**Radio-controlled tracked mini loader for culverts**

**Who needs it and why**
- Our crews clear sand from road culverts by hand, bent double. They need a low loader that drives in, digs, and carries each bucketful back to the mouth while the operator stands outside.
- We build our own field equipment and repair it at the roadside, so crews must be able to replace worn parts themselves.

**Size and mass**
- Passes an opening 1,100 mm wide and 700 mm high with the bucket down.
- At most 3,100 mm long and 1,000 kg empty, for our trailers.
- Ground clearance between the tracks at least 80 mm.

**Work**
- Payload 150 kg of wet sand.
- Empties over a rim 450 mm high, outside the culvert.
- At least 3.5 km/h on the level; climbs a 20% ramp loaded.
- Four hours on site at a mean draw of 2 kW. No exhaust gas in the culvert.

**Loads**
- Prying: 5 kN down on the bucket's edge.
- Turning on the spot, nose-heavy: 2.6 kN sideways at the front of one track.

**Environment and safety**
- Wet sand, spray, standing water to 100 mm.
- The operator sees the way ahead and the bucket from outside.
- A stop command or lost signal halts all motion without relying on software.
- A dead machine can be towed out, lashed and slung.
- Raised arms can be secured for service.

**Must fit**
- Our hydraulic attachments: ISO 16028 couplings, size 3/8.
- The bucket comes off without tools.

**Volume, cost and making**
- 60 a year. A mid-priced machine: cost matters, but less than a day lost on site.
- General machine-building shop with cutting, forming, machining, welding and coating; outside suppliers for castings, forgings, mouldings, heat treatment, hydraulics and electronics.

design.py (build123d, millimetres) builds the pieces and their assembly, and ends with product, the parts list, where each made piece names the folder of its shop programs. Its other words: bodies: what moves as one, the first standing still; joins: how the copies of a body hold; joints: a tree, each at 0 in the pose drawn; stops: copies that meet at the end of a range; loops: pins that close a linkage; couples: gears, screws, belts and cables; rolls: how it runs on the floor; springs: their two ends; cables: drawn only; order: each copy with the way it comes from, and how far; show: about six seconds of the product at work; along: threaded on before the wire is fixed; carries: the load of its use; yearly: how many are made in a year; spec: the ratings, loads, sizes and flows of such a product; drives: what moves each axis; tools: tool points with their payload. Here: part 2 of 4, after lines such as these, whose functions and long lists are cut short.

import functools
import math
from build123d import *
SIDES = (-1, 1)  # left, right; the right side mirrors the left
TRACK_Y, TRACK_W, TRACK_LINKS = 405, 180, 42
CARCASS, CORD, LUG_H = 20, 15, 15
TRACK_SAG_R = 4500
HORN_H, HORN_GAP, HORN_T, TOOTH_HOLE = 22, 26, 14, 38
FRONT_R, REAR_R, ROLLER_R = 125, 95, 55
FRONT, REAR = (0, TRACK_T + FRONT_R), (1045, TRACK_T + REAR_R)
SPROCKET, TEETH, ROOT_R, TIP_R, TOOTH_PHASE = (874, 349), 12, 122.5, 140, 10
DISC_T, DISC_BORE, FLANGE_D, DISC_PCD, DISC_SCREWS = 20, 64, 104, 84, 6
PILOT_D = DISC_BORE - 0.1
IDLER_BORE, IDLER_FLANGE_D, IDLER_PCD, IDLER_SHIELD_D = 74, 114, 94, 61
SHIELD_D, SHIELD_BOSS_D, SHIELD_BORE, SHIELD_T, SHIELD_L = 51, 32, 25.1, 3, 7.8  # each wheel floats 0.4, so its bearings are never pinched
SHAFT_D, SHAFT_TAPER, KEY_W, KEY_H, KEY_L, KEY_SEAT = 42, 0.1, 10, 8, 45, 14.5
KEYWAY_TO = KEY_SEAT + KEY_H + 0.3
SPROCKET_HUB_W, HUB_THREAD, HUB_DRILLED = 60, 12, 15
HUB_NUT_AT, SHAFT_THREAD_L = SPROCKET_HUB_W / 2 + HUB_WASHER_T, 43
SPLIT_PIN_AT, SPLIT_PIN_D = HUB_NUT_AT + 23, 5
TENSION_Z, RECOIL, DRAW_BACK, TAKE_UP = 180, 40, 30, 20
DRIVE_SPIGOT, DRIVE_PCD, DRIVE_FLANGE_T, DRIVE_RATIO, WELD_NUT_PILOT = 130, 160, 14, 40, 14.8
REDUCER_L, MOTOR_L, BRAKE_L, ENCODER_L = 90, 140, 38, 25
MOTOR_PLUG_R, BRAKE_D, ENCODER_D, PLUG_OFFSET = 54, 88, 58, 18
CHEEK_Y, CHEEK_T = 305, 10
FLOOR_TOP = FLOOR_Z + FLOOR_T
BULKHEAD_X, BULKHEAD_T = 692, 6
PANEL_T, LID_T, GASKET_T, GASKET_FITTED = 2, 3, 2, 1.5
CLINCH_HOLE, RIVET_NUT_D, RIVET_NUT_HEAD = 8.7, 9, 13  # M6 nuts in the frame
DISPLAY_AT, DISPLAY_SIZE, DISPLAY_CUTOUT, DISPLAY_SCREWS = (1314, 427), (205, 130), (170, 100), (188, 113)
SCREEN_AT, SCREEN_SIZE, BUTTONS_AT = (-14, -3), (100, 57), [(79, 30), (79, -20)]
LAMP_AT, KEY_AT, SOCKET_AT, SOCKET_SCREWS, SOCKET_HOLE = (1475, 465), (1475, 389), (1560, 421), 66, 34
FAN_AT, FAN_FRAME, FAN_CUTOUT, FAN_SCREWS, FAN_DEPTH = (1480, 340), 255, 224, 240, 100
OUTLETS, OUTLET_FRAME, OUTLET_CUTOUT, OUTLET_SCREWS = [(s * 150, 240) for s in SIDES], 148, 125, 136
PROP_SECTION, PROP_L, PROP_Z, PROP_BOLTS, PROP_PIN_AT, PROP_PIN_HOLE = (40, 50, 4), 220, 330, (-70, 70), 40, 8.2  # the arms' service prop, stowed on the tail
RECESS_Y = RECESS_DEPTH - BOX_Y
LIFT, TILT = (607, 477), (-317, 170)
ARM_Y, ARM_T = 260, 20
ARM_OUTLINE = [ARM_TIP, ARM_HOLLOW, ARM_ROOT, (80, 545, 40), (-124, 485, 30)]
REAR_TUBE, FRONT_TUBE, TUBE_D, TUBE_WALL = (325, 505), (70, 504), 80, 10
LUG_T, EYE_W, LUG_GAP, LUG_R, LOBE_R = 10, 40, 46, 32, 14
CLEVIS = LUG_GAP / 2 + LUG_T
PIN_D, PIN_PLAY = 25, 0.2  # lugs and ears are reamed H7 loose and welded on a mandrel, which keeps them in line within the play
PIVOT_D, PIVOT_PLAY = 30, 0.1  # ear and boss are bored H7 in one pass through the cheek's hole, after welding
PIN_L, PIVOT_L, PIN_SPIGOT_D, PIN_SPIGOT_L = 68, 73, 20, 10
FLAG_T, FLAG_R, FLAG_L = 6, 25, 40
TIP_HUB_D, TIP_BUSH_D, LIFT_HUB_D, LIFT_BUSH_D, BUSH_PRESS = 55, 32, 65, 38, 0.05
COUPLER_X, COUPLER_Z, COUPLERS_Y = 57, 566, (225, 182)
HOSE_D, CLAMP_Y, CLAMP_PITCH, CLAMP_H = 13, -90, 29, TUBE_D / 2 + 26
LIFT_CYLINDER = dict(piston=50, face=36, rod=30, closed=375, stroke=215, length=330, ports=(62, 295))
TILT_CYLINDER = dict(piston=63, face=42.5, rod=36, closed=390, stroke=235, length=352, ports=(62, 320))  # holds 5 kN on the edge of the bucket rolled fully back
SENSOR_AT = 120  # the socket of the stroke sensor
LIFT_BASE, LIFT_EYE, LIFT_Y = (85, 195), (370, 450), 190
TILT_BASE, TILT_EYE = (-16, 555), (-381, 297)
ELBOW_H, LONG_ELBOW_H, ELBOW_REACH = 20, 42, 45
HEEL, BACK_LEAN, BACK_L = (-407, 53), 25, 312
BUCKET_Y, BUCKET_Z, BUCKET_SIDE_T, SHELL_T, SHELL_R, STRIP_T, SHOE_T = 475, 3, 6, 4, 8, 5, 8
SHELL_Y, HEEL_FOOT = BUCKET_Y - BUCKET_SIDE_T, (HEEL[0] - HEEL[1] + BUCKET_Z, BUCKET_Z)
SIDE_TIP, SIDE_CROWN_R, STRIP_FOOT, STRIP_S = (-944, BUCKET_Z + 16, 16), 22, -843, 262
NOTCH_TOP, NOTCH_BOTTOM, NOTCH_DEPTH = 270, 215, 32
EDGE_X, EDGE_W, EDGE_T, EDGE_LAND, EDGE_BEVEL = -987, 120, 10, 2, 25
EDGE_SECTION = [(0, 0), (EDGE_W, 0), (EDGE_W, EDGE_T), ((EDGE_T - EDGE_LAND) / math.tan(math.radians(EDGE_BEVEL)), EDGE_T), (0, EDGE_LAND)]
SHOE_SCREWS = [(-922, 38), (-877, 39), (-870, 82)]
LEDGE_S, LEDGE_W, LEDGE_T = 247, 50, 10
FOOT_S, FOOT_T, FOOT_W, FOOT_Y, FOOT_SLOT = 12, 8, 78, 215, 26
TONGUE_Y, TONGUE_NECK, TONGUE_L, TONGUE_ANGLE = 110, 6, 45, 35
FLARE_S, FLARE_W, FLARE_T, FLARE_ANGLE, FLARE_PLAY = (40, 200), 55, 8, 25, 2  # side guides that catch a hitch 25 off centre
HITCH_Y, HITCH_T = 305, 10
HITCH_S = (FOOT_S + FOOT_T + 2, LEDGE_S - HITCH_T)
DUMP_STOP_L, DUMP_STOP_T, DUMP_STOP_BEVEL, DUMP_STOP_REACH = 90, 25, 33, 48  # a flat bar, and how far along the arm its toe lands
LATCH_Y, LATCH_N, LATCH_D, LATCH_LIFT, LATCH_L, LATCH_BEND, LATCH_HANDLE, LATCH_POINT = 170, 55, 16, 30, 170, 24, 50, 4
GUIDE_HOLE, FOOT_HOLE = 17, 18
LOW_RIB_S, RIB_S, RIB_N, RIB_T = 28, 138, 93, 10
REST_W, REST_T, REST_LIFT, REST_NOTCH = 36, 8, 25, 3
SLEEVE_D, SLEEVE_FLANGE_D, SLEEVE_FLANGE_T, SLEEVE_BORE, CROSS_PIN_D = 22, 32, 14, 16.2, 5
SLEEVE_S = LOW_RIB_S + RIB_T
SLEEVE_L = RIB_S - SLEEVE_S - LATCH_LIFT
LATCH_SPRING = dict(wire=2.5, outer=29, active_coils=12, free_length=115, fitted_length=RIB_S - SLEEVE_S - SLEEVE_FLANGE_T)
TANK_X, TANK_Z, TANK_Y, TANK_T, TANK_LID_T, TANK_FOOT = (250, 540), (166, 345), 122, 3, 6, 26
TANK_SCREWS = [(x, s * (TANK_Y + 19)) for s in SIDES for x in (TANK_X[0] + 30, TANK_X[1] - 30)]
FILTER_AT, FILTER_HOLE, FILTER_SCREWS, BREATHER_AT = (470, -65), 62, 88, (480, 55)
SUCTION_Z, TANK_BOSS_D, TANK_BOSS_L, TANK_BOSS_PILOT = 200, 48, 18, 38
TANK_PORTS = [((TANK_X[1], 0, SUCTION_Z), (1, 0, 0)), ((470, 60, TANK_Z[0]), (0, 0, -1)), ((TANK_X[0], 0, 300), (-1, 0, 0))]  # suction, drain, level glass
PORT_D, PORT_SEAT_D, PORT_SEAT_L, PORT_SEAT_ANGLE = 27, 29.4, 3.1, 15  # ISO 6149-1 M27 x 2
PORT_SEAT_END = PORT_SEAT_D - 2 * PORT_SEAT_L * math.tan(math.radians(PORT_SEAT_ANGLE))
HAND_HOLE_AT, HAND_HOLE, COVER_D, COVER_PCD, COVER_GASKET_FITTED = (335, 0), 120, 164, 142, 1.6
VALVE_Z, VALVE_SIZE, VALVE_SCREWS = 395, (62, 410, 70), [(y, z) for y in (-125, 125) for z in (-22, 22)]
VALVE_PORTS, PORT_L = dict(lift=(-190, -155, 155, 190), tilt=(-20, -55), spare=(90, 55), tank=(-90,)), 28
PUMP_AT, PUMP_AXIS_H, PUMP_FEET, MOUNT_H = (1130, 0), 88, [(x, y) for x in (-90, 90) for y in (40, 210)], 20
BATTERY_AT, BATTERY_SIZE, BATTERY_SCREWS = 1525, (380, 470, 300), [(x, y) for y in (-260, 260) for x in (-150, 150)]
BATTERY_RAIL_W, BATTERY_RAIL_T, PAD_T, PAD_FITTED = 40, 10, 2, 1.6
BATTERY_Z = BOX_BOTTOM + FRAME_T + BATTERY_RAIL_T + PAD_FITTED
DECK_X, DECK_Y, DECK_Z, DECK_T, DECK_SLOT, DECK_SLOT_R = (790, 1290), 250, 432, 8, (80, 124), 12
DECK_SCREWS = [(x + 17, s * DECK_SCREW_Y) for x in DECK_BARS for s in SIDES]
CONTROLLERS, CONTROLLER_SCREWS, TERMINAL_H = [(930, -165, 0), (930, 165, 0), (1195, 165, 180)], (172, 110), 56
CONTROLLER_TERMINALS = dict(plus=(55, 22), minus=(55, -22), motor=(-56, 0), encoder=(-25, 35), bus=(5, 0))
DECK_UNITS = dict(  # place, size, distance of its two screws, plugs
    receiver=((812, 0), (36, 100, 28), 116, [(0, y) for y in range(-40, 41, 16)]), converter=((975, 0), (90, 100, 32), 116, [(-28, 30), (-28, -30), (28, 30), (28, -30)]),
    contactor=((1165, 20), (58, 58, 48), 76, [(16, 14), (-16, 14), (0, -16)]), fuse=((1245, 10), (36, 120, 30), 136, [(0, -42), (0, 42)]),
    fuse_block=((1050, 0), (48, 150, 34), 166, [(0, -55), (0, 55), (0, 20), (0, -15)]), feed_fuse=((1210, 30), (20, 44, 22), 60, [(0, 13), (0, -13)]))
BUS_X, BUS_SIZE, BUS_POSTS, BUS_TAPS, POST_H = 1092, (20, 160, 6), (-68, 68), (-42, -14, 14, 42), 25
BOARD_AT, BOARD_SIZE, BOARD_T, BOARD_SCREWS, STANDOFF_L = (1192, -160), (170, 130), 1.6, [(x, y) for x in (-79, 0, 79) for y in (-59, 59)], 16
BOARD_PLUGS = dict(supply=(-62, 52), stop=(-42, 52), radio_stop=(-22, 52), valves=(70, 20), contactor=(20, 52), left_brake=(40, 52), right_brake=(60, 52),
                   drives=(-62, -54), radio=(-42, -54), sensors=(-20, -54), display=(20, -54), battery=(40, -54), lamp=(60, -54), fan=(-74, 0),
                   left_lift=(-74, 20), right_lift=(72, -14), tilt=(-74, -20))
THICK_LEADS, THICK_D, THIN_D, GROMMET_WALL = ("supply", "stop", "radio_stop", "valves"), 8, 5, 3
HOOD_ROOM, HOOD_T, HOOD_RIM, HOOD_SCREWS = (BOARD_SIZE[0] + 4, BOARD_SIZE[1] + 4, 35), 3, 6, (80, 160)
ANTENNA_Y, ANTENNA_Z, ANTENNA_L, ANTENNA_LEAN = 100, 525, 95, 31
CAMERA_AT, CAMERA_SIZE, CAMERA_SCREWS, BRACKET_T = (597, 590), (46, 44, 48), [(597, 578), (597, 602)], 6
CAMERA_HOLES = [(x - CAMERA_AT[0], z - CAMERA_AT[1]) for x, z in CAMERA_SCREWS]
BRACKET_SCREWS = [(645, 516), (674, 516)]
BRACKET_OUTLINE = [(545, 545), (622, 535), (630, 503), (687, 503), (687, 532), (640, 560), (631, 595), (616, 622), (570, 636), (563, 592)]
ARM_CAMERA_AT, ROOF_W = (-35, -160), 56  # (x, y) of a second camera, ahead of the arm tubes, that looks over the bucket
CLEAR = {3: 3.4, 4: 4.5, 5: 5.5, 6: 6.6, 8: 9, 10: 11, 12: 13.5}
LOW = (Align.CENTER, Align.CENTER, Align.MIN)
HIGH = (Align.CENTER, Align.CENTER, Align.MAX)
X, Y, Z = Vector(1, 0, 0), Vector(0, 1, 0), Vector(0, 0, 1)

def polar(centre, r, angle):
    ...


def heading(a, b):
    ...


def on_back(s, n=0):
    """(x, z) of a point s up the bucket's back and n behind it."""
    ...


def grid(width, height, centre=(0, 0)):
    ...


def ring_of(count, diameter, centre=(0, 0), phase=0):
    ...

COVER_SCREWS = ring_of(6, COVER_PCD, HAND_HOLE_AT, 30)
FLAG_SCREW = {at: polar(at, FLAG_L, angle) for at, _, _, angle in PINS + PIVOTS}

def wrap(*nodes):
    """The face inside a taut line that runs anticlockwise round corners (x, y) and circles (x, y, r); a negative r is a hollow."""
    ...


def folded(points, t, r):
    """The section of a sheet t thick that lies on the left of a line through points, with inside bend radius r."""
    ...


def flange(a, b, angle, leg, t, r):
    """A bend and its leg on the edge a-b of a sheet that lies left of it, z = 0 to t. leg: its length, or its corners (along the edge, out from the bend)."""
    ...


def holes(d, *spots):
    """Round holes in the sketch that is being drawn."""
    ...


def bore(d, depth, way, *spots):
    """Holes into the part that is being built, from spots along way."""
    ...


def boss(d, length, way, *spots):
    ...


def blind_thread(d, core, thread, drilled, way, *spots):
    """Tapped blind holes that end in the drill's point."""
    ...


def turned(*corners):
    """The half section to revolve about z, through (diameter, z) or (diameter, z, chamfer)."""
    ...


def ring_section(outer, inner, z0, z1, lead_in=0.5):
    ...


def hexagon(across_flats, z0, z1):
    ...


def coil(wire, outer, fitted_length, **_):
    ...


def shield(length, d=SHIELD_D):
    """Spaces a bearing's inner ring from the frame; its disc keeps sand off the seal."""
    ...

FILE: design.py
def make_idler_shield():
    return shield(SHIELD_L, IDLER_SHIELD_D)


def make_sprocket():
    with BuildPart() as part:
        with BuildSketch() as disc:
            Circle(ROOT_R)
            with PolarLocations(0, TEETH):
                add(wrap((ROOT_R - 4, -15), (TIP_R - 7, 0, 7), (ROOT_R - 4, 15)))
            fillet([v for v in disc.vertices() if abs(math.hypot(v.X, v.Y) - ROOT_R) < 0.01], 3)
            holes(DISC_BORE, (0, 0))
            holes(CLEAR[8], *ring_of(DISC_SCREWS, DISC_PCD))
        extrude(amount=DISC_T)
    return part.part


def cone(along):
    """The diameter of the drive's shaft, so far into the hub."""
    return SHAFT_D - SHAFT_TAPER * along


def make_sprocket_hub():
    half, face = SPROCKET_HUB_W / 2, DISC_T / 2
    with BuildPart() as part:
        revolve(turned((cone(1), 1 - half), (cone(1) + 2, -half), (PILOT_D, -half, 1), (PILOT_D, face), (FLANGE_D, face, 1), (FLANGE_D, half, 2), (cone(SPROCKET_HUB_W), half, 1)), Axis.Z)
        Box(KEYWAY_TO, KEY_W, SPROCKET_HUB_W, align=(Align.MIN, Align.CENTER, Align.CENTER), mode=Mode.SUBTRACT)
        blind_thread(8, 6.8, HUB_THREAD, HUB_DRILLED, Z, *[(x, y, face) for x, y in ring_of(DISC_SCREWS, DISC_PCD)])
    return part.part


def track_line(out):
    """The track's line round its wheels, out from its inner face; the upper run hangs in an arc."""
    a, b, span = TRACK_SAG_R + FRONT_R, TRACK_SAG_R + ROOT_R, math.dist(FRONT, SPROCKET)
    sag = polar(FRONT, a, heading(FRONT, SPROCKET) + math.degrees(math.acos((a * a + span * span - b * b) / (2 * a * span))))
    behind = heading(SPROCKET, REAR) + math.degrees(math.acos((ROOT_R - REAR_R) / math.dist(SPROCKET, REAR)))
    top, front = heading(SPROCKET, sag), heading(FRONT, sag)
    arcs = [(SPROCKET, ROOT_R + out, behind, top), (sag, TRACK_SAG_R - out, top + 180, front + 180), (FRONT, FRONT_R + out, front, 270), (REAR, REAR_R + out, -90, behind)]
    edges = [Edge.make_three_point_arc(*[polar(c, r, p + (q - p) * f) for f in (0, 0.5, 1)]) for c, r, p, q in arcs]
    return Wire([*edges[:3], Edge.make_line(edges[2] @ 1, edges[3] @ 0), edges[3], Edge.make_line(edges[3] @ 1, edges[0] @ 0)]), behind


def make_track():
    """Drawn as (x, z), about its middle plane: staggered tread blocks, two rows of guide horns, and a hole for a tooth between the cores."""
    cord, start = track_line(CORD)
    first = math.radians((TOOTH_PHASE - start) % (360 / TEETH)) * (ROOT_R + CORD) / cord.length

    def links(phase):
        spots = [(first + (k + phase) / TRACK_LINKS) % 1 for k in range(TRACK_LINKS)]
        return [Location(Plane(cord @ u, x_dir=cord % u, z_dir=(cord % u).cross(Z))) for u in spots]

    def block(corners, taper, z0, z1):
        rims = [Wire.make_polygon([(x + dx * k, y + dy * k, z) for (x, y), (dx, dy) in zip(corners, taper)]) for k, z in ((0, z0), (1, z1))]
        return Solid.make_loft(rims, ruled=True)

    edge, face = TRACK_W / 2 - 1, CARCASS - CORD
    tread = [(-30, 16), (12, 16), (12, 44), (28, 54), (28, edge), (-14, edge), (-14, 62), (-30, 52)]
    draft = [(9, 3), (-9, 3), (-9, 4), (-9, 4), (-9, -5), (9, -5), (9, -4), (9, -4)]
    lugs = [block([(s * x, s * y) for x, y in tread], [(s * x, s * y) for x, y in draft], face - 5, face + LUG_H) for s in SIDES]
    horns = [block([(-14, s * HORN_GAP / 2 + s), (14, s * HORN_GAP / 2 + s), (14, s * (HORN_GAP / 2 + HORN_T)), (-14, s * (HORN_GAP / 2 + HORN_T))],
                   [(7, 2 * s), (-7, 2 * s), (-7, -3 * s), (7, -3 * s)], 3 - CORD, -CORD - HORN_H) for s in SIDES]
    with BuildPart() as part:
        with BuildSketch():
            add(Face(track_line(CARCASS)[0]))
            add(Face(track_line(0)[0]), mode=Mode.SUBTRACT)
        extrude(amount=TRACK_W / 2, both=True)
        with Locations(*links(0.5)):
            add(lugs + horns)
        with Locations(*links(0)):
            Box(TOOTH_HOLE, HORN_GAP - 2, 2 * CARCASS, mode=Mode.SUBTRACT)
    return part.part


# ---------------------------------------------------------------- arms and pins

def make_arm():
    with BuildPart() as part:
        with BuildSketch():
            add(wrap(*ARM_OUTLINE))
            holes(LIFT_HUB_D + 0.4, LIFT)
            holes(TIP_HUB_D + 0.4, TILT)
        extrude(amount=ARM_T)
    return part.part


def make_arm_tube():
    with BuildPart() as part:
        with BuildSketch():
            Circle(TUBE_D / 2)
            Circle(TUBE_D / 2 - TUBE_WALL, mode=Mode.SUBTRACT)
        extrude(amount=ARM_Y - ARM_T / 2, both=True)
        bore(8, 2 * TUBE_WALL, X, (-TUBE_D / 2, 0, CLAMP_Y))  # for the hose clamp; vents the tube in welding
    return part.part


def tube_lug(tube, pin, order):
    """A lug that is slid along an arm tube and welded all round."""
    nodes = dict(t=(*tube, TUBE_D / 2 + 13), p=(*pin, LUG_R), s=(*FLAG_SCREW[pin], LOBE_R))
    with BuildPart() as part:
        with BuildSketch():
            add(wrap(*[nodes[k] for k in order]))
            holes(TUBE_D + 0.4, tube)
            holes(PIN_D, pin)
            holes(8, FLAG_SCREW[pin])
        extrude(amount=LUG_T)
    return part.part


def make_lift_lug():
    return tube_lug(REAR_TUBE, LIFT_EYE, "tps")


def make_tilt_lug():
    return tube_lug(FRONT_TUBE, TILT_BASE, "tp")


def sleeve(outer, inner):
    with BuildPart() as part:
        revolve(ring_section(outer, inner, -EYE_W / 2, EYE_W / 2), Axis.Z)
    return part.part


def make_lift_hub():
    return sleeve(LIFT_HUB_D, LIFT_BUSH_D)


def make_tip_hub():
    return sleeve(TIP_HUB_D, TIP_BUSH_D)


def make_lift_bush():
    return sleeve(LIFT_BUSH_D + BUSH_PRESS, PIVOT_D + BUSH_PRESS)


def make_tip_bush():
    return sleeve(TIP_BUSH_D + BUSH_PRESS, PIN_D + BUSH_PRESS)


def greased_pin(d, play, length):
    """A grease way leads from the nipple to the middle of the bush."""
    with BuildPart() as part:
        revolve(turned((0, -length), (d - play, -length, 1.5), (d - play, 0), (PIN_SPIGOT_D, 0), (PIN_SPIGOT_D, PIN_SPIGOT_L, 1), (0, PIN_SPIGOT_L)), Axis.Z)
        blind_thread(6, 5, 8, PIN_SPIGOT_L + CLEVIS + 4, -Z, (0, 0, PIN_SPIGOT_L))
        bore(3, d / 2, -X, (d / 2, 0, -CLEVIS))
    return part.part


def make_pin():
    return greased_pin(PIN_D, PIN_PLAY, PIN_L)


def make_pivot_pin():
    return greased_pin(PIVOT_D, PIVOT_PLAY, PIVOT_L)


def make_pin_flag():
    with BuildPart() as part:
        with BuildSketch():
            add(wrap((0, 0, FLAG_R), (FLAG_L, 0, LOBE_R - 1)))
            holes(PIN_SPIGOT_D + 0.3, (0, 0))
            holes(CLEAR[8], (FLAG_L, 0))
        extrude(amount=FLAG_T)
    return part.part


def make_coupler_bracket():
    """Drawn as (y, z)."""
    root = ARM_Y - ARM_T / 2
    with BuildPart() as part:
        with BuildSketch():
            add(wrap((root, COUPLER_Z - 19), (root, COUPLER_Z + 19), (COUPLERS_Y[1], COUPLER_Z, 19)))
            holes(18.5, *[(y, COUPLER_Z) for y in COUPLERS_Y])
        extrude(amount=FLAG_T)
    return part.part


def make_camera_bracket():
    with BuildPart() as part:
        with BuildSketch() as outline:
            add(wrap(*BRACKET_OUTLINE))
            fillet(outline.vertices(), 3)
            holes(CLEAR[8], *BRACKET_SCREWS)
            holes(CLEAR[5], *CAMERA_SCREWS)
        extrude(amount=BRACKET_T)
    return part.part


def make_camera_roof():
    """Drawn in plan about the camera, which hangs under it; welded to the front arm tube."""
    rear, nose = FRONT_TUBE[0] - TUBE_D / 2 - ARM_CAMERA_AT[0], 8 - CAMERA_SIZE[0] / 2 - 5
    with BuildPart() as part:
        with BuildSketch():
            add(wrap((rear, -ROOF_W / 2), (rear, ROOF_W / 2), (nose, ROOF_W / 2 - 8, 8), (nose, 8 - ROOF_W / 2, 8)))
            holes(CLEAR[5], *CAMERA_HOLES)
        extrude(amount=BRACKET_T)
    return part.part


# ---------------------------------------------------------------- hitch and bucket

def make_hitch_plate():
    """Drawn as (y, s)."""
    with BuildPart() as part:
        with BuildSketch():
            with Locations((0, sum(HITCH_S) / 2)):
                RectangleRounded(2 * HITCH_Y, HITCH_S[1] - HITCH_S[0], 10)
        extrude(amount=HITCH_T)
    return part.part


def make_hitch_ear():
    with BuildPart() as part:
        with BuildSketch():
            add(wrap(on_back(30, HITCH_T), (*FLAG_SCREW[TILT], LOBE_R + 2), (*TILT, 45), (*on_back(204, 54), 8), on_back(188, HITCH_T)))
            holes(PIN_D, TILT)
            holes(8, FLAG_SCREW[TILT])
        extrude(amount=LUG_T)
    return part.part


def make_rod_lug():
    """Slotted over the upper rib, it stands on the lower one: the two take the rod's moment at full dump as a couple."""
    slot = [(RIB_S - 0.2, HITCH_T), (RIB_S - 0.2, RIB_N), (RIB_S + RIB_T + 0.2, RIB_N), (RIB_S + RIB_T + 0.2, HITCH_T)]
    with BuildPart() as part:
        with BuildSketch():
            add(wrap(on_back(SLEEVE_S, HITCH_T), on_back(SLEEVE_S, RIB_N), (*TILT_EYE, LUG_R), on_back(182, HITCH_T), *[on_back(*corner) for corner in slot[::-1]]))
            holes(PIN_D, TILT_EYE)
            holes(8, FLAG_SCREW[TILT_EYE])
        extrude(amount=LUG_T)
    return part.part


def make_hitch_rib():
    """Drawn as (y, n). The two ribs carry the tilt rod's force to the ears, and guide the latch pins."""
    with BuildPart() as part:
        with BuildSketch():
            with Locations((0, HITCH_T)):
                Rectangle(2 * (ARM_Y - CLEVIS), RIB_N - HITCH_T, align=(Align.CENTER, Align.MIN))
            holes(GUIDE_HOLE, *[(s * LATCH_Y, LATCH_N) for s in SIDES])
        extrude(amount=RIB_T)
    return part.part


def make_dump_stop():
    """Welded between two ears, along both faces and round its toe; sand falls out ahead of it. At full dump its bevel meets the arm, 26 degrees before the linkage's dead centre."""
    with BuildPart() as part:
        with BuildSketch(Plane.XZ):
            add(wrap((-DUMP_STOP_L, 0), (0, 0), (-DUMP_STOP_T * math.tan(math.radians(DUMP_STOP_BEVEL)), DUMP_STOP_T), (-DUMP_STOP_L, DUMP_STOP_T)))
        extrude(amount=LUG_GAP / 2, both=True)
    return part.part


def make_latch_rest():
    """Drawn as (y, s) about the latch pin. Lifted and turned to the rear, the handle lies in its notch and the latch stays open."""
    seat, r = LATCH_L + LATCH_BEND - LATCH_D / 2 + REST_LIFT, GUIDE_HOLE / 2
    with BuildPart() as part:
        with BuildSketch():
            add(wrap((-REST_W / 2, RIB_S + RIB_T), (REST_W / 2, RIB_S + RIB_T), *[(s * (REST_W / 2 - 4), seat + REST_NOTCH - 4, 4) for s in (1, -1)]))
            holes(2 * r, (0, seat + r))
        extrude(amount=REST_T)
    return part.part


def make_latch_pin():
    """Quenched and tempered. The cross hole runs the way of the handle, square to the bucket's pull."""
    with BuildPart() as part:
        with BuildLine() as path:
            FilletPolyline((0, 0, 0), (0, 0, LATCH_L + LATCH_BEND), (LATCH_BEND + LATCH_HANDLE, 0, LATCH_L + LATCH_BEND), radius=LATCH_BEND)
        with BuildSketch():
            Circle(LATCH_D / 2)
        sweep(path=path.line)
        chamfer(part.faces().filter_by(GeomType.PLANE).edges(), LATCH_POINT)
        bore(CROSS_PIN_D, LATCH_D, X, (-LATCH_D / 2, 0, SLEEVE_S + SLEEVE_FLANGE_T / 2))
    return part.part


def make_latch_sleeve():
    """Seats the spring; its flange rests on the lower rib, and its top meets the upper one only at full lift."""
    with BuildPart() as part:
        revolve(turned((SLEEVE_BORE, 0, 0.5), (SLEEVE_FLANGE_D, 0, 0.5), (SLEEVE_FLANGE_D, SLEEVE_FLANGE_T, 0.5), (SLEEVE_D, SLEEVE_FLANGE_T), (SLEEVE_D, SLEEVE_L, 0.5), (SLEEVE_BORE, SLEEVE_L)), Axis.Z)
        bore(CROSS_PIN_D, SLEEVE_FLANGE_D, Y, (0, -SLEEVE_FLANGE_D / 2, SLEEVE_FLANGE_T / 2))
    return part.part


def make_latch_spring():
    return coil(**LATCH_SPRING)


def back_plane():
    """The outer face of the bucket's back: X across, Y up the back, Z away from it."""
    lean = math.radians(BACK_LEAN)
    return Plane((HEEL[0], 0, HEEL[1]), x_dir=Y, z_dir=(math.cos(lean), 0, math.sin(lean)))


def make_bucket_shell():
    with BuildPart() as part:
        with BuildSketch(Plane.XZ):
            add(folded([(EDGE_X + EDGE_W, BUCKET_Z), HEEL_FOOT, HEEL, on_back(BACK_L)], SHELL_T, SHELL_R))
        extrude(amount=SHELL_Y, both=True)
        with BuildSketch(back_plane()):
            add(wrap((-NOTCH_TOP, BACK_L), (-NOTCH_BOTTOM, BACK_L - NOTCH_DEPTH), (NOTCH_BOTTOM, BACK_L - NOTCH_DEPTH), (NOTCH_TOP, BACK_L)))
        extrude(amount=-SHELL_T, mode=Mode.SUBTRACT)
    return part.part


SIDE_CROWN = (*on_back(BACK_L, -SIDE_CROWN_R), SIDE_CROWN_R)


def make_bucket_side():
    with BuildPart() as part:
        with BuildSketch():
            add(wrap(SIDE_TIP, HEEL_FOOT, HEEL, SIDE_CROWN))
            holes(CLEAR[8], *SHOE_SCREWS)
        extrude(amount=BUCKET_SIDE_T)
    return part.part


def make_side_strip():
    with BuildPart() as part:
        with BuildSketch():
            add(wrap(SIDE_TIP, (STRIP_FOOT, BUCKET_Z), on_back(STRIP_S), SIDE_CROWN))
            holes(CLEAR[8], *SHOE_SCREWS)
        extrude(amount=STRIP_T)
    return part.part


def make_corner_shoe():
    """A wear plate inside each corner of the cutting edge."""
    with BuildPart() as part:
        with BuildSketch():
            add(wrap((-935, 31, 10), (-855, 29, 8), (-857, 94, 10)))
            holes(8, *SHOE_SCREWS)
        extrude(amount=SHOE_T)
    return part.part


def make_cutting_edge():
    with BuildPart() as part:
        with BuildSketch(Plane.XZ):
            add(wrap(*EDGE_SECTION))
        extrude(amount=SHELL_Y, both=True)
    return part.part


def make_hook_ledge():
    with BuildPart() as part:
        Box(2 * BUCKET_Y, LEDGE_W, LEDGE_T, align=(Align.CENTER, Align.MAX, Align.MIN))
    return part.part


def make_foot_bar():
    """Drawn as (y, n). Its tongue is bent down, and leads it in under the hitch."""
    neck = FOOT_W + TONGUE_NECK
    with BuildPart() as part:
        with BuildSketch():
            add(wrap((-FOOT_Y, 0), (FOOT_Y, 0), (FOOT_Y - 25, FOOT_W - 20, 20), (25 - FOOT_Y, FOOT_W - 20, 20)))
            Rectangle(2 * TONGUE_Y, neck, align=(Align.CENTER, Align.MIN))
            with Locations(*[(s * LATCH_Y, LATCH_N) for s in SIDES]):
                SlotOverall(FOOT_SLOT, FOOT_HOLE, mode=Mode.SUBTRACT)
        extrude(amount=FOOT_T)
        add(flange((TONGUE_Y, neck), (-TONGUE_Y, neck), -TONGUE_ANGLE, TONGUE_L, FOOT_T, 2 * FOOT_T))
    return part.part


def make_side_guide():
    """Leans outward from its bevelled root on the bucket's back."""
    with BuildPart() as part:
        with BuildSketch(Plane.XZ):
            add(wrap((0, 0), (FLARE_W, 0), (FLARE_W, FLARE_T), (FLARE_T * math.tan(math.radians(FLARE_ANGLE)), FLARE_T)))
        extrude(amount=(FLARE_S[1] - FLARE_S[0]) / 2, both=True)
    return part.part


# ---------------------------------------------------------------- oil tank

def make_tank_pan():
    (x0, x1), (z0, z1) = TANK_X, TANK_Z
    with BuildPart() as part:
        with BuildSketch(Plane.XZ):
            add(folded([(x0, z1), (x0, z0), (x1, z0), (x1, z1)], TANK_T, TANK_T))
        extrude(amount=TANK_Y, both=True)
        for place, way in TANK_PORTS:
            bore(TANK_BOSS_PILOT + 0.3, TANK_T, -Vector(way), place)
    return part.part


def make_tank_end():
    """Drawn about the tank's middle, its foot folded outward."""
    half, low, top = (TANK_X[1] - TANK_X[0]) / 2 + 7, FLOOR_TOP + 2 * TANK_T, TANK_Z[1] + TANK_LID_T + 6
    with BuildPart() as part:
        extrude(wrap((-half, low), (half, low), (half - 5, top - 5, 5), (5 - half, top - 5, 5)), amount=TANK_T)
        add(flange((-half, low), (half, low), 90, TANK_FOOT, TANK_T, TANK_T))
        bore(CLEAR[6], TANK_T, Y, *[(x - sum(TANK_X) / 2, FLOOR_TOP, y - TANK_Y) for x, y in TANK_SCREWS[2:]])
    return part.part

def make_tank_lid():
    with BuildPart() as part:
        with BuildSketch():
            with Locations((sum(TANK_X) / 2, 0)):
                Rectangle(TANK_X[1] - TANK_X[0] + 10, 2 * TANK_Y)
            holes(FILTER_HOLE, FILTER_AT)
            holes(6, *[(FILTER_AT[0], FILTER_AT[1] + s * FILTER_SCREWS / 2) for s in SIDES])
            holes(24, BREATHER_AT)  # M24 x 1.5
            holes(HAND_HOLE, HAND_HOLE_AT)
            holes(6, *COVER_SCREWS)
        extrude(amount=TANK_LID_T)
    return part.part


def make_tank_cover():
    """Closes the hand hole, through which the tank is cleaned after welding and at oil changes."""
    with BuildPart() as part:
        with BuildSketch(), Locations(HAND_HOLE_AT):
            Circle(COVER_D / 2)
            holes(CLEAR[6], *ring_of(6, COVER_PCD, phase=30))
        extrude(amount=TANK_LID_T)
    return part.part


def make_cover_gasket():
    with BuildPart() as part:
        with BuildSketch(), Locations(HAND_HOLE_AT):
            Circle(COVER_D / 2)
            holes(HAND_HOLE, (0, 0))
            holes(CLEAR[6], *ring_of(6, COVER_PCD, phase=30))
        extrude(amount=GASKET_T)
    return part.part


def make_tank_boss():
    """Port ISO 6149-1 M27 x 2, with its cone for the stud's O-ring."""
    floor = TANK_BOSS_L - PORT_SEAT_L
    with BuildPart() as part:
        revolve(turned((PORT_D, -TANK_T), (TANK_BOSS_PILOT, -TANK_T, 0.5), (TANK_BOSS_PILOT, 0), (TANK_BOSS_D, 0), (TANK_BOSS_D, TANK_BOSS_L, 1),
                       (PORT_SEAT_D, TANK_BOSS_L), (PORT_SEAT_END, floor), (PORT_D, floor - (PORT_SEAT_END - PORT_D) / 2)), Axis.Z)
    return part.part


# ---------------------------------------------------------------- electrics

def unit_screws(at, span):
    return [(at[0], at[1] + s * span / 2) for s in SIDES]


UNIT_SCREWS = [*[spot for c in CONTROLLERS for spot in grid(*CONTROLLER_SCREWS, c)], *[spot for where, _, span, _ in DECK_UNITS.values() for spot in unit_screws(where, span)]]
POSTS = [(BUS_X, y) for y in BUS_POSTS]
STANDOFFS = [(BOARD_AT[0] + x, BOARD_AT[1] + y) for x, y in BOARD_SCREWS]


def make_deck():
    """Carries the electrics and spreads the controllers' heat into the chassis."""
    with BuildPart() as part:
        with BuildSketch():
            with Locations((sum(DECK_X) / 2, 0)):
                RectangleRounded(DECK_X[1] - DECK_X[0], 2 * DECK_Y, 6)
            with Locations((SPROCKET[0], 0)):
                RectangleRounded(*DECK_SLOT, DECK_SLOT_R, mode=Mode.SUBTRACT)
            holes(CLEAR[5], *DECK_SCREWS)
            holes(CLEAR[6], *POSTS)
            holes(5, *UNIT_SCREWS, *grid(*HOOD_SCREWS, BOARD_AT))
            holes(4.2, *STANDOFFS)
        extrude(amount=DECK_T)
    return part.part


def make_bus_bar():
    """The return; the plus side runs under the fuse block's cover."""
    with BuildPart() as part:
        with BuildSketch():
            RectangleRounded(*BUS_SIZE[:2], 3)
            holes(CLEAR[6], *[(0, y) for y in BUS_POSTS])
            holes(6, *[(0, y) for y in BUS_TAPS])
        extrude(amount=BUS_SIZE[2])
    return part.part


def battery_strip(t, hole):
    with BuildPart() as part:
        with BuildSketch():
            RectangleRounded(BATTERY_SIZE[0], BATTERY_RAIL_W, 4)
            holes(hole, *[(x, 0) for x, _ in BATTERY_SCREWS[:2]])
        extrude(amount=t)
    return part.part


def make_battery_rail():
    return battery_strip(BATTERY_RAIL_T, 8)


def make_battery_pad():
    """A steel spacer in each hole takes the screw's clamp."""
    return battery_strip(PAD_T, 17)


def make_control_board():
    with BuildPart() as part:
        with BuildSketch():
            RectangleRounded(*BOARD_SIZE, 3)
            holes(3.2, *BOARD_SCREWS)
        extrude(amount=BOARD_T)
    return part.part


def lead_d(name):
    return THICK_D if name in THICK_LEADS else THIN_D


def hood_rim(width):
    """The outline round the room under the hood, in the sketch that is being drawn."""
    RectangleRounded(HOOD_ROOM[0] + 2 * width, HOOD_ROOM[1] + 2 * width, 3 + width)


def make_board_hood():
    """Shuts the control board in against the deck. Each lead comes in through a grommet over its plug, and the feet stop the gasket's squeeze."""
    length, width, height = HOOD_ROOM
    with BuildPart() as part:
        for out, top in ((HOOD_T, height + HOOD_T), (HOOD_RIM, 6)):
            with BuildSketch(Plane.XY.offset(GASKET_FITTED)):
                hood_rim(out)
            extrude(amount=top - GASKET_FITTED)
        with Locations(*[(x, y, 6) for x, y in grid(*HOOD_SCREWS)]):
            Box(16, 13, 6, align=HIGH)
            Box(16, 15, 6 - GASKET_FITTED, align=HIGH)
        with BuildSketch():
            RectangleRounded(length, width, 3)
            with Locations(*grid(*HOOD_SCREWS)):
                Circle(CLEAR[5] / 2)
        extrude(amount=height, mode=Mode.SUBTRACT)
        for name, (x, y) in BOARD_PLUGS.items():
            bore(lead_d(name) + 2 * GROMMET_WALL, HOOD_T, Z, (x, y, height))
    return part.part


def make_hood_gasket():
    with BuildPart() as part:
        with BuildSketch():
            hood_rim(HOOD_RIM)
            RectangleRounded(*HOOD_ROOM[:2], 3, mode=Mode.SUBTRACT)
        extrude(amount=GASKET_T)
    return part.part


# ---------------------------------------------------------------- bought units

MOTOR_END = -REDUCER_L - MOTOR_L
SPROCKET_AT = TRACK_Y - CHEEK_Y  # along the drive, from the cheek


def make_reducer_case():
    """The gear motor's parts are drawn from the cheek's outer face, +z outward and +x up."""
    with BuildPart() as part:
        revolve(turned((20.2, -REDUCER_L), (DRIVE_SPIGOT - 0.04, -REDUCER_L, 1), (DRIVE_SPIGOT - 0.04, 0), (190, 0), (190, DRIVE_FLANGE_T, 1), (100, DRIVE_FLANGE_T), (100, 62, 3),
                       (45.1, 62), (45.1, -19.8), (104, -19.8), (104, -70.2), (20.2, -70.2)), Axis.Z)
        bore(CLEAR[12], DRIVE_FLANGE_T, Z, *[(x, y, 0) for x, y in ring_of(6, DRIVE_PCD)])
    return part.part


def make_reducer_output():
    mouth, end = SPROCKET_AT - SPROCKET_HUB_W / 2, SPROCKET_AT + SPROCKET_HUB_W / 2 - 2
    with BuildPart() as part:
        revolve(turned((0, -40), (21, -40), (21, -70), (100, -70), (100, -20), (45, -20), (45, mouth - 4), (cone(-4), mouth - 4), (cone(end - mouth), end, 1),
                       (24, end), (24, end + SHAFT_THREAD_L, 1.5), (0, end + SHAFT_THREAD_L)), Axis.Z)
        with BuildSketch(Plane.YZ.offset(KEY_SEAT)), Locations((0, SPROCKET_AT)):
            SlotOverall(KEY_L, KEY_W - 0.03, rotation=90)  # keyway P9
        extrude(amount=KEY_H, mode=Mode.SUBTRACT)
        bore(SPLIT_PIN_D, 24, X, (-12, 0, SPROCKET_AT + SPLIT_PIN_AT))
    return part.part


def make_motor_stator():
    with BuildPart() as part:
        revolve(turned((20.1, -REDUCER_L), (125, -REDUCER_L), (125, MOTOR_END, 1), (20.1, MOTOR_END), (20.1, MOTOR_END + 14.8), (71, MOTOR_END + 14.8),
                       (71, -REDUCER_L - 14.8), (20.1, -REDUCER_L - 14.8)), Axis.Z)
        with Locations(*[(0, 0, -REDUCER_L - 25 - 15 * k) for k in range(7)]):
            add(Solid.make_cylinder(64, 7).cut(Solid.make_cylinder(57, 7)), mode=Mode.SUBTRACT)  # cooling ribs
        with Locations((MOTOR_PLUG_R, 0, MOTOR_END)):
            Box(12, 26, 8, align=HIGH)  # plug for the three phases
    return part.part


def make_motor_rotor():
    """Rotor, with the sun gear at one end, and the brake disc and the encoder's magnet at the other."""
    end = MOTOR_END - BRAKE_L - ENCODER_L + 6
    with BuildPart() as part:
        revolve(turned((0, -41), (20, -41), (20, -REDUCER_L - 15), (70, -REDUCER_L - 15), (70, MOTOR_END + 15), (20, MOTOR_END + 15), (20, MOTOR_END - 4), (72, MOTOR_END - 4),
                       (72, MOTOR_END - 10), (12, MOTOR_END - 10), (12, end), (0, end)), Axis.Z)
    return part.part


def make_motor_brake():
    with BuildPart() as part:
        revolve(turned((74, MOTOR_END), (BRAKE_D, MOTOR_END), (BRAKE_D, MOTOR_END - BRAKE_L, 2), (13, MOTOR_END - BRAKE_L), (13, MOTOR_END - 10.3), (74, MOTOR_END - 10.3)), Axis.Z)
        boss(10, 14, X, (BRAKE_D / 2 - 8, PLUG_OFFSET, MOTOR_END - 24))
        boss(12, 14, -X, (4 - BRAKE_D / 2, 0, MOTOR_END - 24))  # takes the release cable
    return part.part


def make_motor_encoder():
    face = MOTOR_END - BRAKE_L
    with BuildPart() as part:
        revolve(turned((13, face), (ENCODER_D, face), (ENCODER_D, face - ENCODER_L, 2), (0, face - ENCODER_L), (0, face - ENCODER_L + 5), (13, face - ENCODER_L + 5)), Axis.Z)
        boss(10, 18, X, (ENCODER_D / 2 - 12, -PLUG_OFFSET, face - 12))
    return part.part


def make_key():
    with BuildPart() as part:
        with BuildSketch(Plane.YZ):
            SlotOverall(KEY_L, KEY_W, rotation=90)
        extrude(amount=KEY_H)
    return part.part


def make_castle_nut():
    with BuildPart() as part:
        hexagon(36, 0, 19)
        Cylinder(17, 27, align=LOW)
        Cylinder(12, 27, align=LOW, mode=Mode.SUBTRACT)
        with Locations(*[Location((0, 0, 19), (0, 0, a)) for a in (0, 60, 120)]):
            Box(40, 5.5, 8, align=LOW, mode=Mode.SUBTRACT)
    return part.part


def make_split_pin():
    """As fitted, with its legs spread against the nut's crown."""
    with BuildPart() as part:
        boss(SPLIT_PIN_D - 0.1, 38, -Z, (0, 0, 20))
        with Locations((0, 0, -16.8)):
            Box(16, SPLIT_PIN_D - 0.4, 2.3, align=HIGH)
        with Locations(Location((0, 0, 23), (90, 0, 0))):
            Cylinder(5, 3)
            Cylinder(2, 3, mode=Mode.SUBTRACT)
    return part.part


def eye():
    with Locations(Rotation(0, 90, 0)):
        Cylinder(25, EYE_W)
        Cylinder(PIN_D / 2 + 0.02, EYE_W, mode=Mode.SUBTRACT)


def cylinder_barrel(piston, face, rod, stroke, length, ports, **_):
    """From its base pin along +z; the ports look along +y, and the stroke sensor's socket along +x."""
    tube, gland, root = piston + 10, piston + 14, piston / 2 + 1
    with BuildPart() as part:
        revolve(turned((0, 20), (36, 20), (36, 38), (tube, 38, 2), (tube, length - 22), (gland, length - 22), (gland, length, 2), (rod + 0.1, length), (rod + 0.1, 83 + stroke), (piston, 83 + stroke), (piston, 53), (0, 53)), Axis.Z)
        eye()
        boss(22, face - root, Y, *[(0, root, z) for z in ports])
        boss(14, face - root, X, (root, 0, SENSOR_AT))
        bore(13.16, 9, -Y, *[(0, face, z) for z in ports])
        bore(6, 16, -Y, *[(0, face, z) for z in ports])
    return part.part


def cylinder_rod(piston, rod, closed, **_):
    """From its eye along -z, to the piston."""
    end = 53 - closed
    with BuildPart() as part:
        revolve(turned((0, -20), (rod, -20), (rod, end + 30), (piston - 0.1, end + 30), (piston - 0.1, end), (0, end)), Axis.Z)
        eye()
    return part.part


def make_cylinder_barrel():
    return cylinder_barrel(**LIFT_CYLINDER)


def make_cylinder_rod():
    return cylinder_rod(**LIFT_CYLINDER)


def make_tilt_barrel():
    return cylinder_barrel(**TILT_CYLINDER)


def make_tilt_rod():
    return cylinder_rod(**TILT_CYLINDER)


def make_elbow(height):
    """Stud along -z; the hose leaves along +x."""
    with BuildPart() as part:
        boss(13.16, 8, -Z, (0, 0, 0))
        hexagon(19, 0, 8)
        Cylinder(7, height + 7, align=LOW)
        boss(12, 16, X, (0, 0, height))
        boss(17, ELBOW_REACH - 14, X, (14, 0, height))
    return part.part


def make_coupler():
    """Quick coupler ISO 16028, its bulkhead thread and hose ferrule along -z."""
    with BuildPart() as part:
        revolve(turned((0, 58), (24, 58), (24, 46), (30, 46, 1), (30, 14, 1), (24, 14), (24, 0), (18, 0), (18, -24), (17, -24), (17, -85), (0, -85)), Axis.Z)
        hexagon(27, 0, 11)
    return part.part


def make_coupler_cap():
    with BuildPart() as part:
        revolve(turned((24, 48), (34, 48, 1), (34, 78, 2), (0, 78), (0, 58), (24, 58)), Axis.Z)
    return part.part


def make_hose_clamp():
    """About the arm tube that it sits on."""
    with BuildPart() as part:
        with Locations((0, 0, TUBE_D / 2 - 6)):
            Box(30, 2 * CLAMP_PITCH - 4, CLAMP_H + 19 - TUBE_D / 2, align=LOW)
        bore(TUBE_D, 2 * CLAMP_PITCH, Y, (0, -CLAMP_PITCH, 0))
        bore(HOSE_D + 0.5, 30, X, *[(-15, s * CLAMP_PITCH / 2, CLAMP_H) for s in SIDES])
        bore(CLEAR[8], 2 * CLAMP_H, Z, (0, 0, 0))
    return part.part


def make_valve_block():
    """From the bulkhead's rear face: three proportional sections with load-holding and port relief valves, main relief valve and sensors."""
    depth, width, height = VALVE_SIZE
    with BuildPart() as part:
        Box(depth, width, height, align=(Align.MIN, Align.CENTER, Align.CENTER))
        boss(19, PORT_L, -X, *[(0, y, 0) for ports in VALVE_PORTS.values() for y in ports])
        boss(38, 56, -Z, *[(depth / 2, 46 * (k - 2.5), -height / 2) for k in range(6)])  # coils
        boss(20, 24, -Z, (depth / 2, -178, -height / 2))  # pressure port G3/8
        boss(24, 45, -Z, (depth / 2, 178, -height / 2))  # relief valve
        boss(22, 16, Z, (depth / 2, -130, height / 2), (depth / 2, -170, height / 2))  # sockets for coils and sensors
        bore(8, 16, X, *[(0, y, z) for y, z in VALVE_SCREWS])
    return part.part


def make_pump_motor():
    """About its shaft, from the pump's face along +y."""
    with BuildPart() as part:
        boss(150, 250, Y, (0, 0, 0))
        with Locations((0, 125, -PUMP_AXIS_H)):
            Box(210, 200, 8, align=LOW)
            Box(70, 200, 24, align=LOW)
        with Locations((70, 165, 20)):
            Box(40, 60, 50)  # terminal box
        bore(CLEAR[8], 8, Z, *[(x, y, -PUMP_AXIS_H) for x, y in PUMP_FEET])
        bore(32, 8, Y, (0, 0, 0))
        bore(8, 18, Y, *[(0, 0, s * 50) for s in SIDES])
    return part.part


def make_gear_pump():
    with BuildPart() as part:
        with BuildSketch(Plane.XZ):
            SlotOverall(124, 60, rotation=90)
            holes(CLEAR[8], *[(0, s * 50) for s in SIDES])
        extrude(amount=14)
        with BuildSketch(Plane.XZ):
            RectangleRounded(70, 80, 18)
        extrude(amount=95)
        boss(31.9, 7, Y, (0, 0, 0))
        boss(28, 30, -X, (-35, -55, 0))  # suction G3/4
        boss(20, 24, -Y, (0, -95, 0))  # pressure G3/8
    return part.part


def make_rubber_mount():
    with BuildPart() as part:
        Cylinder(15, MOUNT_H, align=LOW)
        boss(8, 18, -Z, (0, 0, 0))
        bore(8, 10, -Z, (0, 0, MOUNT_H))
    return part.part


def make_return_filter():
    with BuildPart() as part:
        with BuildSketch():
            SlotOverall(FILTER_SCREWS + 18, 30, rotation=90)
            Circle(37)
            holes(CLEAR[6], *[(0, s * FILTER_SCREWS / 2) for s in SIDES])
        extrude(amount=8)
        revolve(turned((0, -130), (FILTER_HOLE - 2, -130, 5), (FILTER_HOLE - 2, 0), (70, 0), (70, 50, 4), (0, 50)), Axis.Z)
        boss(20, 55, X, (0, 0, 28))
    return part.part


def make_breather():
    with BuildPart() as part:
        revolve(turned((0, -12), (24, -12), (24, 0), (32, 0), (32, 12), (48, 12, 2), (48, 40, 4), (0, 40)), Axis.Z)
    return part.part


def make_strainer():
    with BuildPart() as part:
        revolve(turned((0, -130), (24, -130, 2), (24, -16), (27, -16), (27, 0), (25, 0), (25, 42), (0, 42)), Axis.Z)
        hexagon(36, 0, 12)
    return part.part


def make_drain_plug():
    with BuildPart() as part:
        revolve(turned((0, -16), (PORT_D, -16), (PORT_D, 0), (32, 0), (32, 5, 1), (0, 5)), Axis.Z)
        drive_socket(12, 5, 9)
    return part.part


def make_level_glass():
    with BuildPart() as part:
        boss(PORT_D, 14, -Z, (0, 0, 0))
        hexagon(32, 0, 9)
        bore(22, 2, -Z, (0, 0, 9))
    return part.part


def make_grommet(hole, inner, wall=BULKHEAD_T):
    with BuildPart() as part:
        revolve(turned((inner, -3), (hole + 5, -3, 1), (hole + 5, 0), (hole, 0), (hole, wall), (hole + 2, wall), (hole, wall + 3), (inner, wall + 3)), Axis.Z)
    return part.part


def louvred_frame(frame, cutout, face, depth):
    """In the part that is being built: a frame on z = 0 with slats that shed water toward -y, and a duct through the cutout."""
    # The filter mat behind the slats is left out
    clear = cutout - 11
    for size, r, amount in ((frame, 5, face), (cutout - 1, 6, -depth)):
        with BuildSketch() as outline:
            RectangleRounded(size, size, r)
        extrude(outline.sketch, amount=amount)
    Box(clear, clear, 2 * (face + depth), mode=Mode.SUBTRACT)
    slats = int(clear // 10)
    with Locations(*[Location((0, 10 * (k - (slats - 1) / 2), face - 5.2), (45, 0, 0)) for k in range(slats)]):
        Box(clear + 2, 1.5, 13)


def make_filter_fan():
    with BuildPart() as part:
        louvred_frame(FAN_FRAME, FAN_CUTOUT, 10, 40)
        with BuildSketch(Plane.XY.offset(-40)):
            RectangleRounded(FAN_CUTOUT - 1, FAN_CUTOUT - 1, 6)
        extrude(amount=-3)
        boss(180, FAN_DEPTH - 40, -Z, (0, 0, -40))
        bore(170, FAN_DEPTH - 40, -Z, (0, 0, -40))
        boss(70, 45, Z, (0, 0, -FAN_DEPTH))  # motor
        with Locations((0, 0, -FAN_DEPTH)), PolarLocations(0, 4, angular_range=180):
            Box(174, 5, 5, align=LOW)
        bore(4, 8, Z, *[(x, y, 0) for x, y in grid(FAN_SCREWS, FAN_SCREWS)])
    return part.part


def make_outlet_filter():
    with BuildPart() as part:
        louvred_frame(OUTLET_FRAME, OUTLET_CUTOUT, 6, 14)
        bore(CLEAR[5], 6, Z, *[(x, y, 0) for x, y in grid(OUTLET_SCREWS, OUTLET_SCREWS)])
    return part.part


def make_prop_pin():
    grip = PROP_SECTION[0] + 0.5
    with BuildPart() as part:
        revolve(turned((0, -grip - 8), (8, -grip - 8, 1), (8, -grip - 3), (9.2, -grip - 0.6), (8, -grip), (8, 0), (13, 0), (13, 14), (24, 18), (24, 22, 1), (0, 22)), Axis.Z)
    return part.part


def make_slot_grommet():
    """Edge trim round the deck's cable slot."""
    with BuildPart() as part:
        for z, high, out in ((-2, 2, 2), (0, DECK_T, 0), (DECK_T, 2, 3)):
            with BuildSketch(Plane.XY.offset(z)):
                RectangleRounded(DECK_SLOT[0] + out, DECK_SLOT[1] + out, DECK_SLOT_R + out / 2)
                RectangleRounded(DECK_SLOT[0] - 4, DECK_SLOT[1] - 4, DECK_SLOT_R - 2, mode=Mode.SUBTRACT)
            extrude(amount=high)
    return part.part


def make_battery():
    length, width, height = BATTERY_SIZE
    with BuildPart() as part:
        with BuildSketch():
            RectangleRounded(length, width, 8)
        extrude(amount=height)
        Box(length - 20, 2 * BATTERY_SCREWS[-1][1] + BATTERY_RAIL_W, 5, align=LOW)
        bore(CLEAR[8], 5, Z, *[(x, y, 0) for x, y in BATTERY_SCREWS])
        boss(24, 14, Z, (-145, -60, height), (-145, 60, height))  # poles
        boss(16, 10, Z, (-145, -180, height))  # data plug
        boss(24, 12, -Y, (SOCKET_AT[0] - BATTERY_AT, -width / 2, SOCKET_AT[1] - BATTERY_Z))  # charging plug
    return part.part


def make_motor_controller():
    with BuildPart() as part:
        with BuildSketch():
            RectangleRounded(190, 130, 6)
            holes(CLEAR[5], *grid(*CONTROLLER_SCREWS))
        extrude(amount=6)
        with BuildSketch():
            RectangleRounded(150, 126, 10)
        extrude(amount=TERMINAL_H - 8)
        boss(18, TERMINAL_H, Z, *[(x, y, 0) for x, y in CONTROLLER_TERMINALS.values()])
        with Locations(CONTROLLER_TERMINALS["motor"]):
            Box(32, 20, TERMINAL_H, align=LOW)  # three phases
    return part.part


def deck_unit(_, size, span, plugs):
    """A box on a foot with two screws, and plugs on top."""
    with BuildPart() as part:
        with BuildSketch():
            RectangleRounded(min(size[0], 40), span + 14, 5)
            holes(CLEAR[5], *unit_screws((0, 0), span))
        extrude(amount=6)
        with BuildSketch():
            RectangleRounded(*size[:2], min(size[:2]) / 5)
        extrude(amount=size[2])
        boss(14, size[2] + 8, Z, *[(x, y, 0) for x, y in plugs])
    return part.part


def make_receiver():
    return deck_unit(*DECK_UNITS["receiver"])


def make_converter():
    return deck_unit(*DECK_UNITS["converter"])


def make_contactor():
    return deck_unit(*DECK_UNITS["contactor"])


def make_main_fuse():
    return deck_unit(*DECK_UNITS["fuse"])


def make_fuse_block():
    return deck_unit(*DECK_UNITS["fuse_block"])


def make_feed_fuse():
    return deck_unit(*DECK_UNITS["feed_fuse"])


def make_insulator():
    with BuildPart() as part:
        hexagon(24, 0, POST_H)
        bore(6, 11, Z, (0, 0, 0))
        bore(6, 11, -Z, (0, 0, POST_H))
    return part.part


def make_antenna():
    """Its stud along -z; the whip leans from +y toward +z."""
    lean = math.radians(ANTENNA_LEAN)
    with BuildPart() as part:
        boss(10, 16, -Z, (0, 0, 0))
        Cylinder(10, 20, align=LOW)
        with Locations(Location(Plane((0, 0, 10), z_dir=(0, math.cos(lean), math.sin(lean))))):
            Cone(8.5, 7, ANTENNA_L, align=LOW)
    return part.part


def make_camera():
    """Drawn as (x, z) about its middle, from the bracket's face."""
    with BuildPart() as part:
        with BuildSketch():
            RectangleRounded(*CAMERA_SIZE[:2], 6)
        extrude(amount=CAMERA_SIZE[2])
        boss(28, 8, -X, (-CAMERA_SIZE[0] / 2, 0, CAMERA_SIZE[2] / 2))
        boss(10, 6, X, (CAMERA_SIZE[0] / 2, -10, CAMERA_SIZE[2] / 2))
        bore(5, 10, Z, *[(x, y, 0) for x, y in CAMERA_HOLES])
    return part.part


def make_display():
    """Panel devices are drawn from the panel's face, their bodies along -z."""
    with BuildPart() as part:
        with BuildSketch():
            RectangleRounded(*DISPLAY_SIZE, 4)
        extrude(amount=10)
        with BuildSketch(Plane.XY.offset(10)):
            with Locations((SCREEN_AT[0] - 3, SCREEN_AT[1])):
                RectangleRounded(148, 88, 4)
            with Locations(SCREEN_AT):
                Rectangle(*SCREEN_SIZE, mode=Mode.SUBTRACT)
        extrude(amount=3)
        with Locations(*[(SCREEN_AT[0] + 60, SCREEN_AT[1] + 14 * k, 13) for k in (-1, 0, 1)]):
            Box(8, 8, 1, align=LOW)
        with BuildSketch():
            RectangleRounded(DISPLAY_CUTOUT[0] - 1, DISPLAY_CUTOUT[1] - 1, 4)
        extrude(amount=-30)
        boss(14, 8, -Z, (0, 30, -30))
        bore(4, 8, Z, *[(x, y, 0) for x, y in grid(*DISPLAY_SCREWS)])
    return part.part


def make_display_glass():
    with BuildPart() as part:
        Box(*SCREEN_SIZE, 2, align=LOW)
    return part.part


def make_display_button():
    with BuildPart() as part:
        revolve(turned((0, 0), (22, 0), (22, 3, 1), (15, 3), (15, 4.5), (0, 4.5)), Axis.Z)
    return part.part


def panel_device(*head):
    """A device with an M22 x 1.5 neck."""
    with BuildPart() as part:
        revolve(turned((0, -45), (19, -45), (19, -16), (22, -16), (22, 0), *head), Axis.Z)
    return part.part


def make_key_switch():
    return panel_device((38, 0), (38, 10, 3), (20, 10), (20, 16, 1), (0, 16))


def make_pilot_lamp():
    return panel_device((29, 0), (29, 6, 1.5), (16, 6), (16, 10, 2), (0, 10))


def make_stop_button():
    return panel_device((30, 0), (30, 8), (20, 8), (20, 16), (40, 16), (40, 28, 5), (0, 28))


def make_isolator():
    return panel_device((50, 0), (50, 12, 2), (30, 12), (30, 28, 3), (0, 28))


def make_brake_release():
    """Pulled and turned, it holds both track brakes open for towing."""
    return panel_device((32, 0), (32, 6, 1), (12, 6), (12, 20), (44, 20, 2), (44, 32, 4), (0, 32))


def make_charging_socket():
    with BuildPart() as part:
        extrude(wrap((36, 0, 6), (15, 9, 12), (-15, 9, 12), (-36, 0, 6), (-15, -9, 12), (15, -9, 12)), amount=9)
        with BuildSketch(Plane.XY.offset(9)):
            RectangleRounded(50, 38, 12)
        extrude(amount=6)
        boss(SOCKET_HOLE - 1, 35, -Z, (0, 0, 0))
        bore(4, 7.5, Z, *[(s * SOCKET_SCREWS / 2, 0, 0) for s in SIDES])
    return part.part


# ---------------------------------------------------------------- standard parts

HEX_HEAD = {6: (10, 4), 8: (13, 5.3), 10: (16, 6.4), 12: (18, 7.5)}
SOCKET_HEAD = {4: (7, 4, 3), 5: (8.5, 5, 4), 6: (10, 6, 5), 8: (13, 8, 6), 10: (16, 10, 8), 12: (18, 12, 10)}
BUTTON_HEAD = {6: (10.5, 3.3, 4), 8: (14, 4.4, 5), 10: (17.5, 5.5, 6)}


def drive_socket(across_flats, top, depth):
    with Locations((0, 0, top - depth)):
        add(Solid.extrude(Face(Wire.make_polygon(ring_of(6, across_flats / math.cos(math.pi / 6)))), Z * depth), mode=Mode.SUBTRACT)


@functools.cache
def make_hex_bolt(d, length):
    with BuildPart() as part:
        Cylinder(d / 2, length, align=HIGH)
        hexagon(HEX_HEAD[d][0], 0, HEX_HEAD[d][1])
    return part.part


@functools.cache
def make_cap_screw(d, length):
    head, high, key = SOCKET_HEAD[d]
    with BuildPart() as part:
        revolve(turned((0, -length), (d, -length), (d, 0), (head, 0), (head, high, d / 10), (0, high)), Axis.Z)
        drive_socket(key, high, high / 2)
    return part.part


@functools.cache
def make_button_screw(d, length):
    head, high, key = BUTTON_HEAD[d]
    with BuildPart() as part:
        revolve(turned((0, -length), (d, -length), (d, 0), (head, 0), (head, high / 4), (0.8 * head, 0.7 * high), (head / 2, high), (0, high)), Axis.Z)
        drive_socket(key, high, high / 2)
    return part.part


def make_pan_screw():
    with BuildPart() as part:
        revolve(turned((0, -6), (3, -6), (3, 0), (5.6, 0), (5.6, 2.4, 1.2), (0, 2.4)), Axis.Z)
    return part.part


def make_nut(d, across_flats, high):
    with BuildPart() as part:
        hexagon(across_flats, 0, high)
        Cylinder(d / 2, high, align=LOW, mode=Mode.SUBTRACT)
    return part.part


def make_lock_nut(d, across_flats, high, top):
    with BuildPart() as part:
        hexagon(across_flats, 0, high)
        Cylinder(0.44 * across_flats, top, align=LOW)
        Cylinder(d / 2, top, align=LOW, mode=Mode.SUBTRACT)
    return part.part


def make_weld_nut():
    with BuildPart() as part:
        hexagon(19, 0, 10)
        boss(WELD_NUT_PILOT - 0.1, 1.2, -Z, (0, 0, 0))
        bore(12, 12, -Z, (0, 0, 10))
    return part.part


def make_clinch_nut():
    with BuildPart() as part:
        revolve(turned((6, -0.9), (CLINCH_HOLE, -0.9), (CLINCH_HOLE, 0), (11, 0), (11, 4), (6, 4)), Axis.Z)
    return part.part


def make_rivet_nut():
    """Closed at the bottom, so that no water passes the screw."""
    # The bulge that setting raises under the sheet is left out
    with BuildPart() as part:
        revolve(turned((0, -20), (RIVET_NUT_D, -20, 0.5), (RIVET_NUT_D, 0), (RIVET_NUT_HEAD, 0), (RIVET_NUT_HEAD, GASKET_FITTED), (6.4, GASKET_FITTED), (6.4, -7), (6, -7), (6, -18), (0, -18)), Axis.Z)
    return part.part


def make_ring(inner, outer, high):
    """Washers, standoffs and the rings of a bearing."""
    with BuildPart() as part:
        Cylinder(outer / 2, high, align=LOW)
        Cylinder(inner / 2, high, align=LOW, mode=Mode.SUBTRACT)
    return part.part


def make_spring_pin():
    """ISO 8752 as fitted, closed down from 5.4 by its hole."""
    with BuildPart() as part:
        with BuildSketch():
            Circle(CROSS_PIN_D / 2)
            Circle(CROSS_PIN_D / 2 - 1, mode=Mode.SUBTRACT)
            Rectangle(CROSS_PIN_D, 0.4, align=(Align.MIN, Align.CENTER), mode=Mode.SUBTRACT)
        extrude(amount=30)
    return part.part


def make_grease_nipple():
    with BuildPart() as part:
        revolve(turned((0, -5), (6, -5), (6, 3), (4, 4), (4, 6), (6.5, 7), (6.5, 9), (4, 10), (0, 10)), Axis.Z)
        hexagon(7, 0, 3)
    return part.part


# ---------------------------------------------------------------- placing

def at(origin, way=Z, x_way=None):
    return Location(Plane(origin, x_dir=x_way, z_dir=way))


def spot(side_view, y):
    return Vector(side_view[0], y, side_view[1])


def toward(angle):
    """A direction in the side view."""
    return spot(polar((0, 0), 1, angle), 0)


def upright(y, t, origin=(0, 0), angle=0):
    """A plate t thick that is drawn as (x, z), with its middle at y."""
    return at(spot(origin, y + t / 2), -Y, toward(angle))


def across(side_view, y, s, angle=0):
    """A round piece whose z points to the side s."""
    return at(spot(side_view, y), Y * s, toward(angle))


def facing(x):
    """A plate that is drawn as (y, z), its front face at x."""
    return at((x, 0, 0), X, Y)


def clevis(y):
    return [upright(y + s * (LUG_GAP + LUG_T) / 2, LUG_T) for s in SIDES]


def on_hitch(y, s, x_way=-Y):
    """On the latch pins' line, z up the bucket's back."""
    return at(spot(on_back(s, LATCH_N), y), toward(90 + BACK_LEAN), x_way)


def on_plate(y, inward, z):
    """A piece that is drawn in plan from a track frame plate's face at y, its own y pointing inward (1 or -1)."""
    return at((0, y, z), Z * inward, X)


def on_tension_axis(x, s, way=X):
    """Its own y points up."""
    return at((x, s * TRACK_Y, TENSION_Z), way, Z.cross(way))


def on_recess(side_view, out=0):
    return at(spot(side_view, RECESS_Y - out), -Y, X)
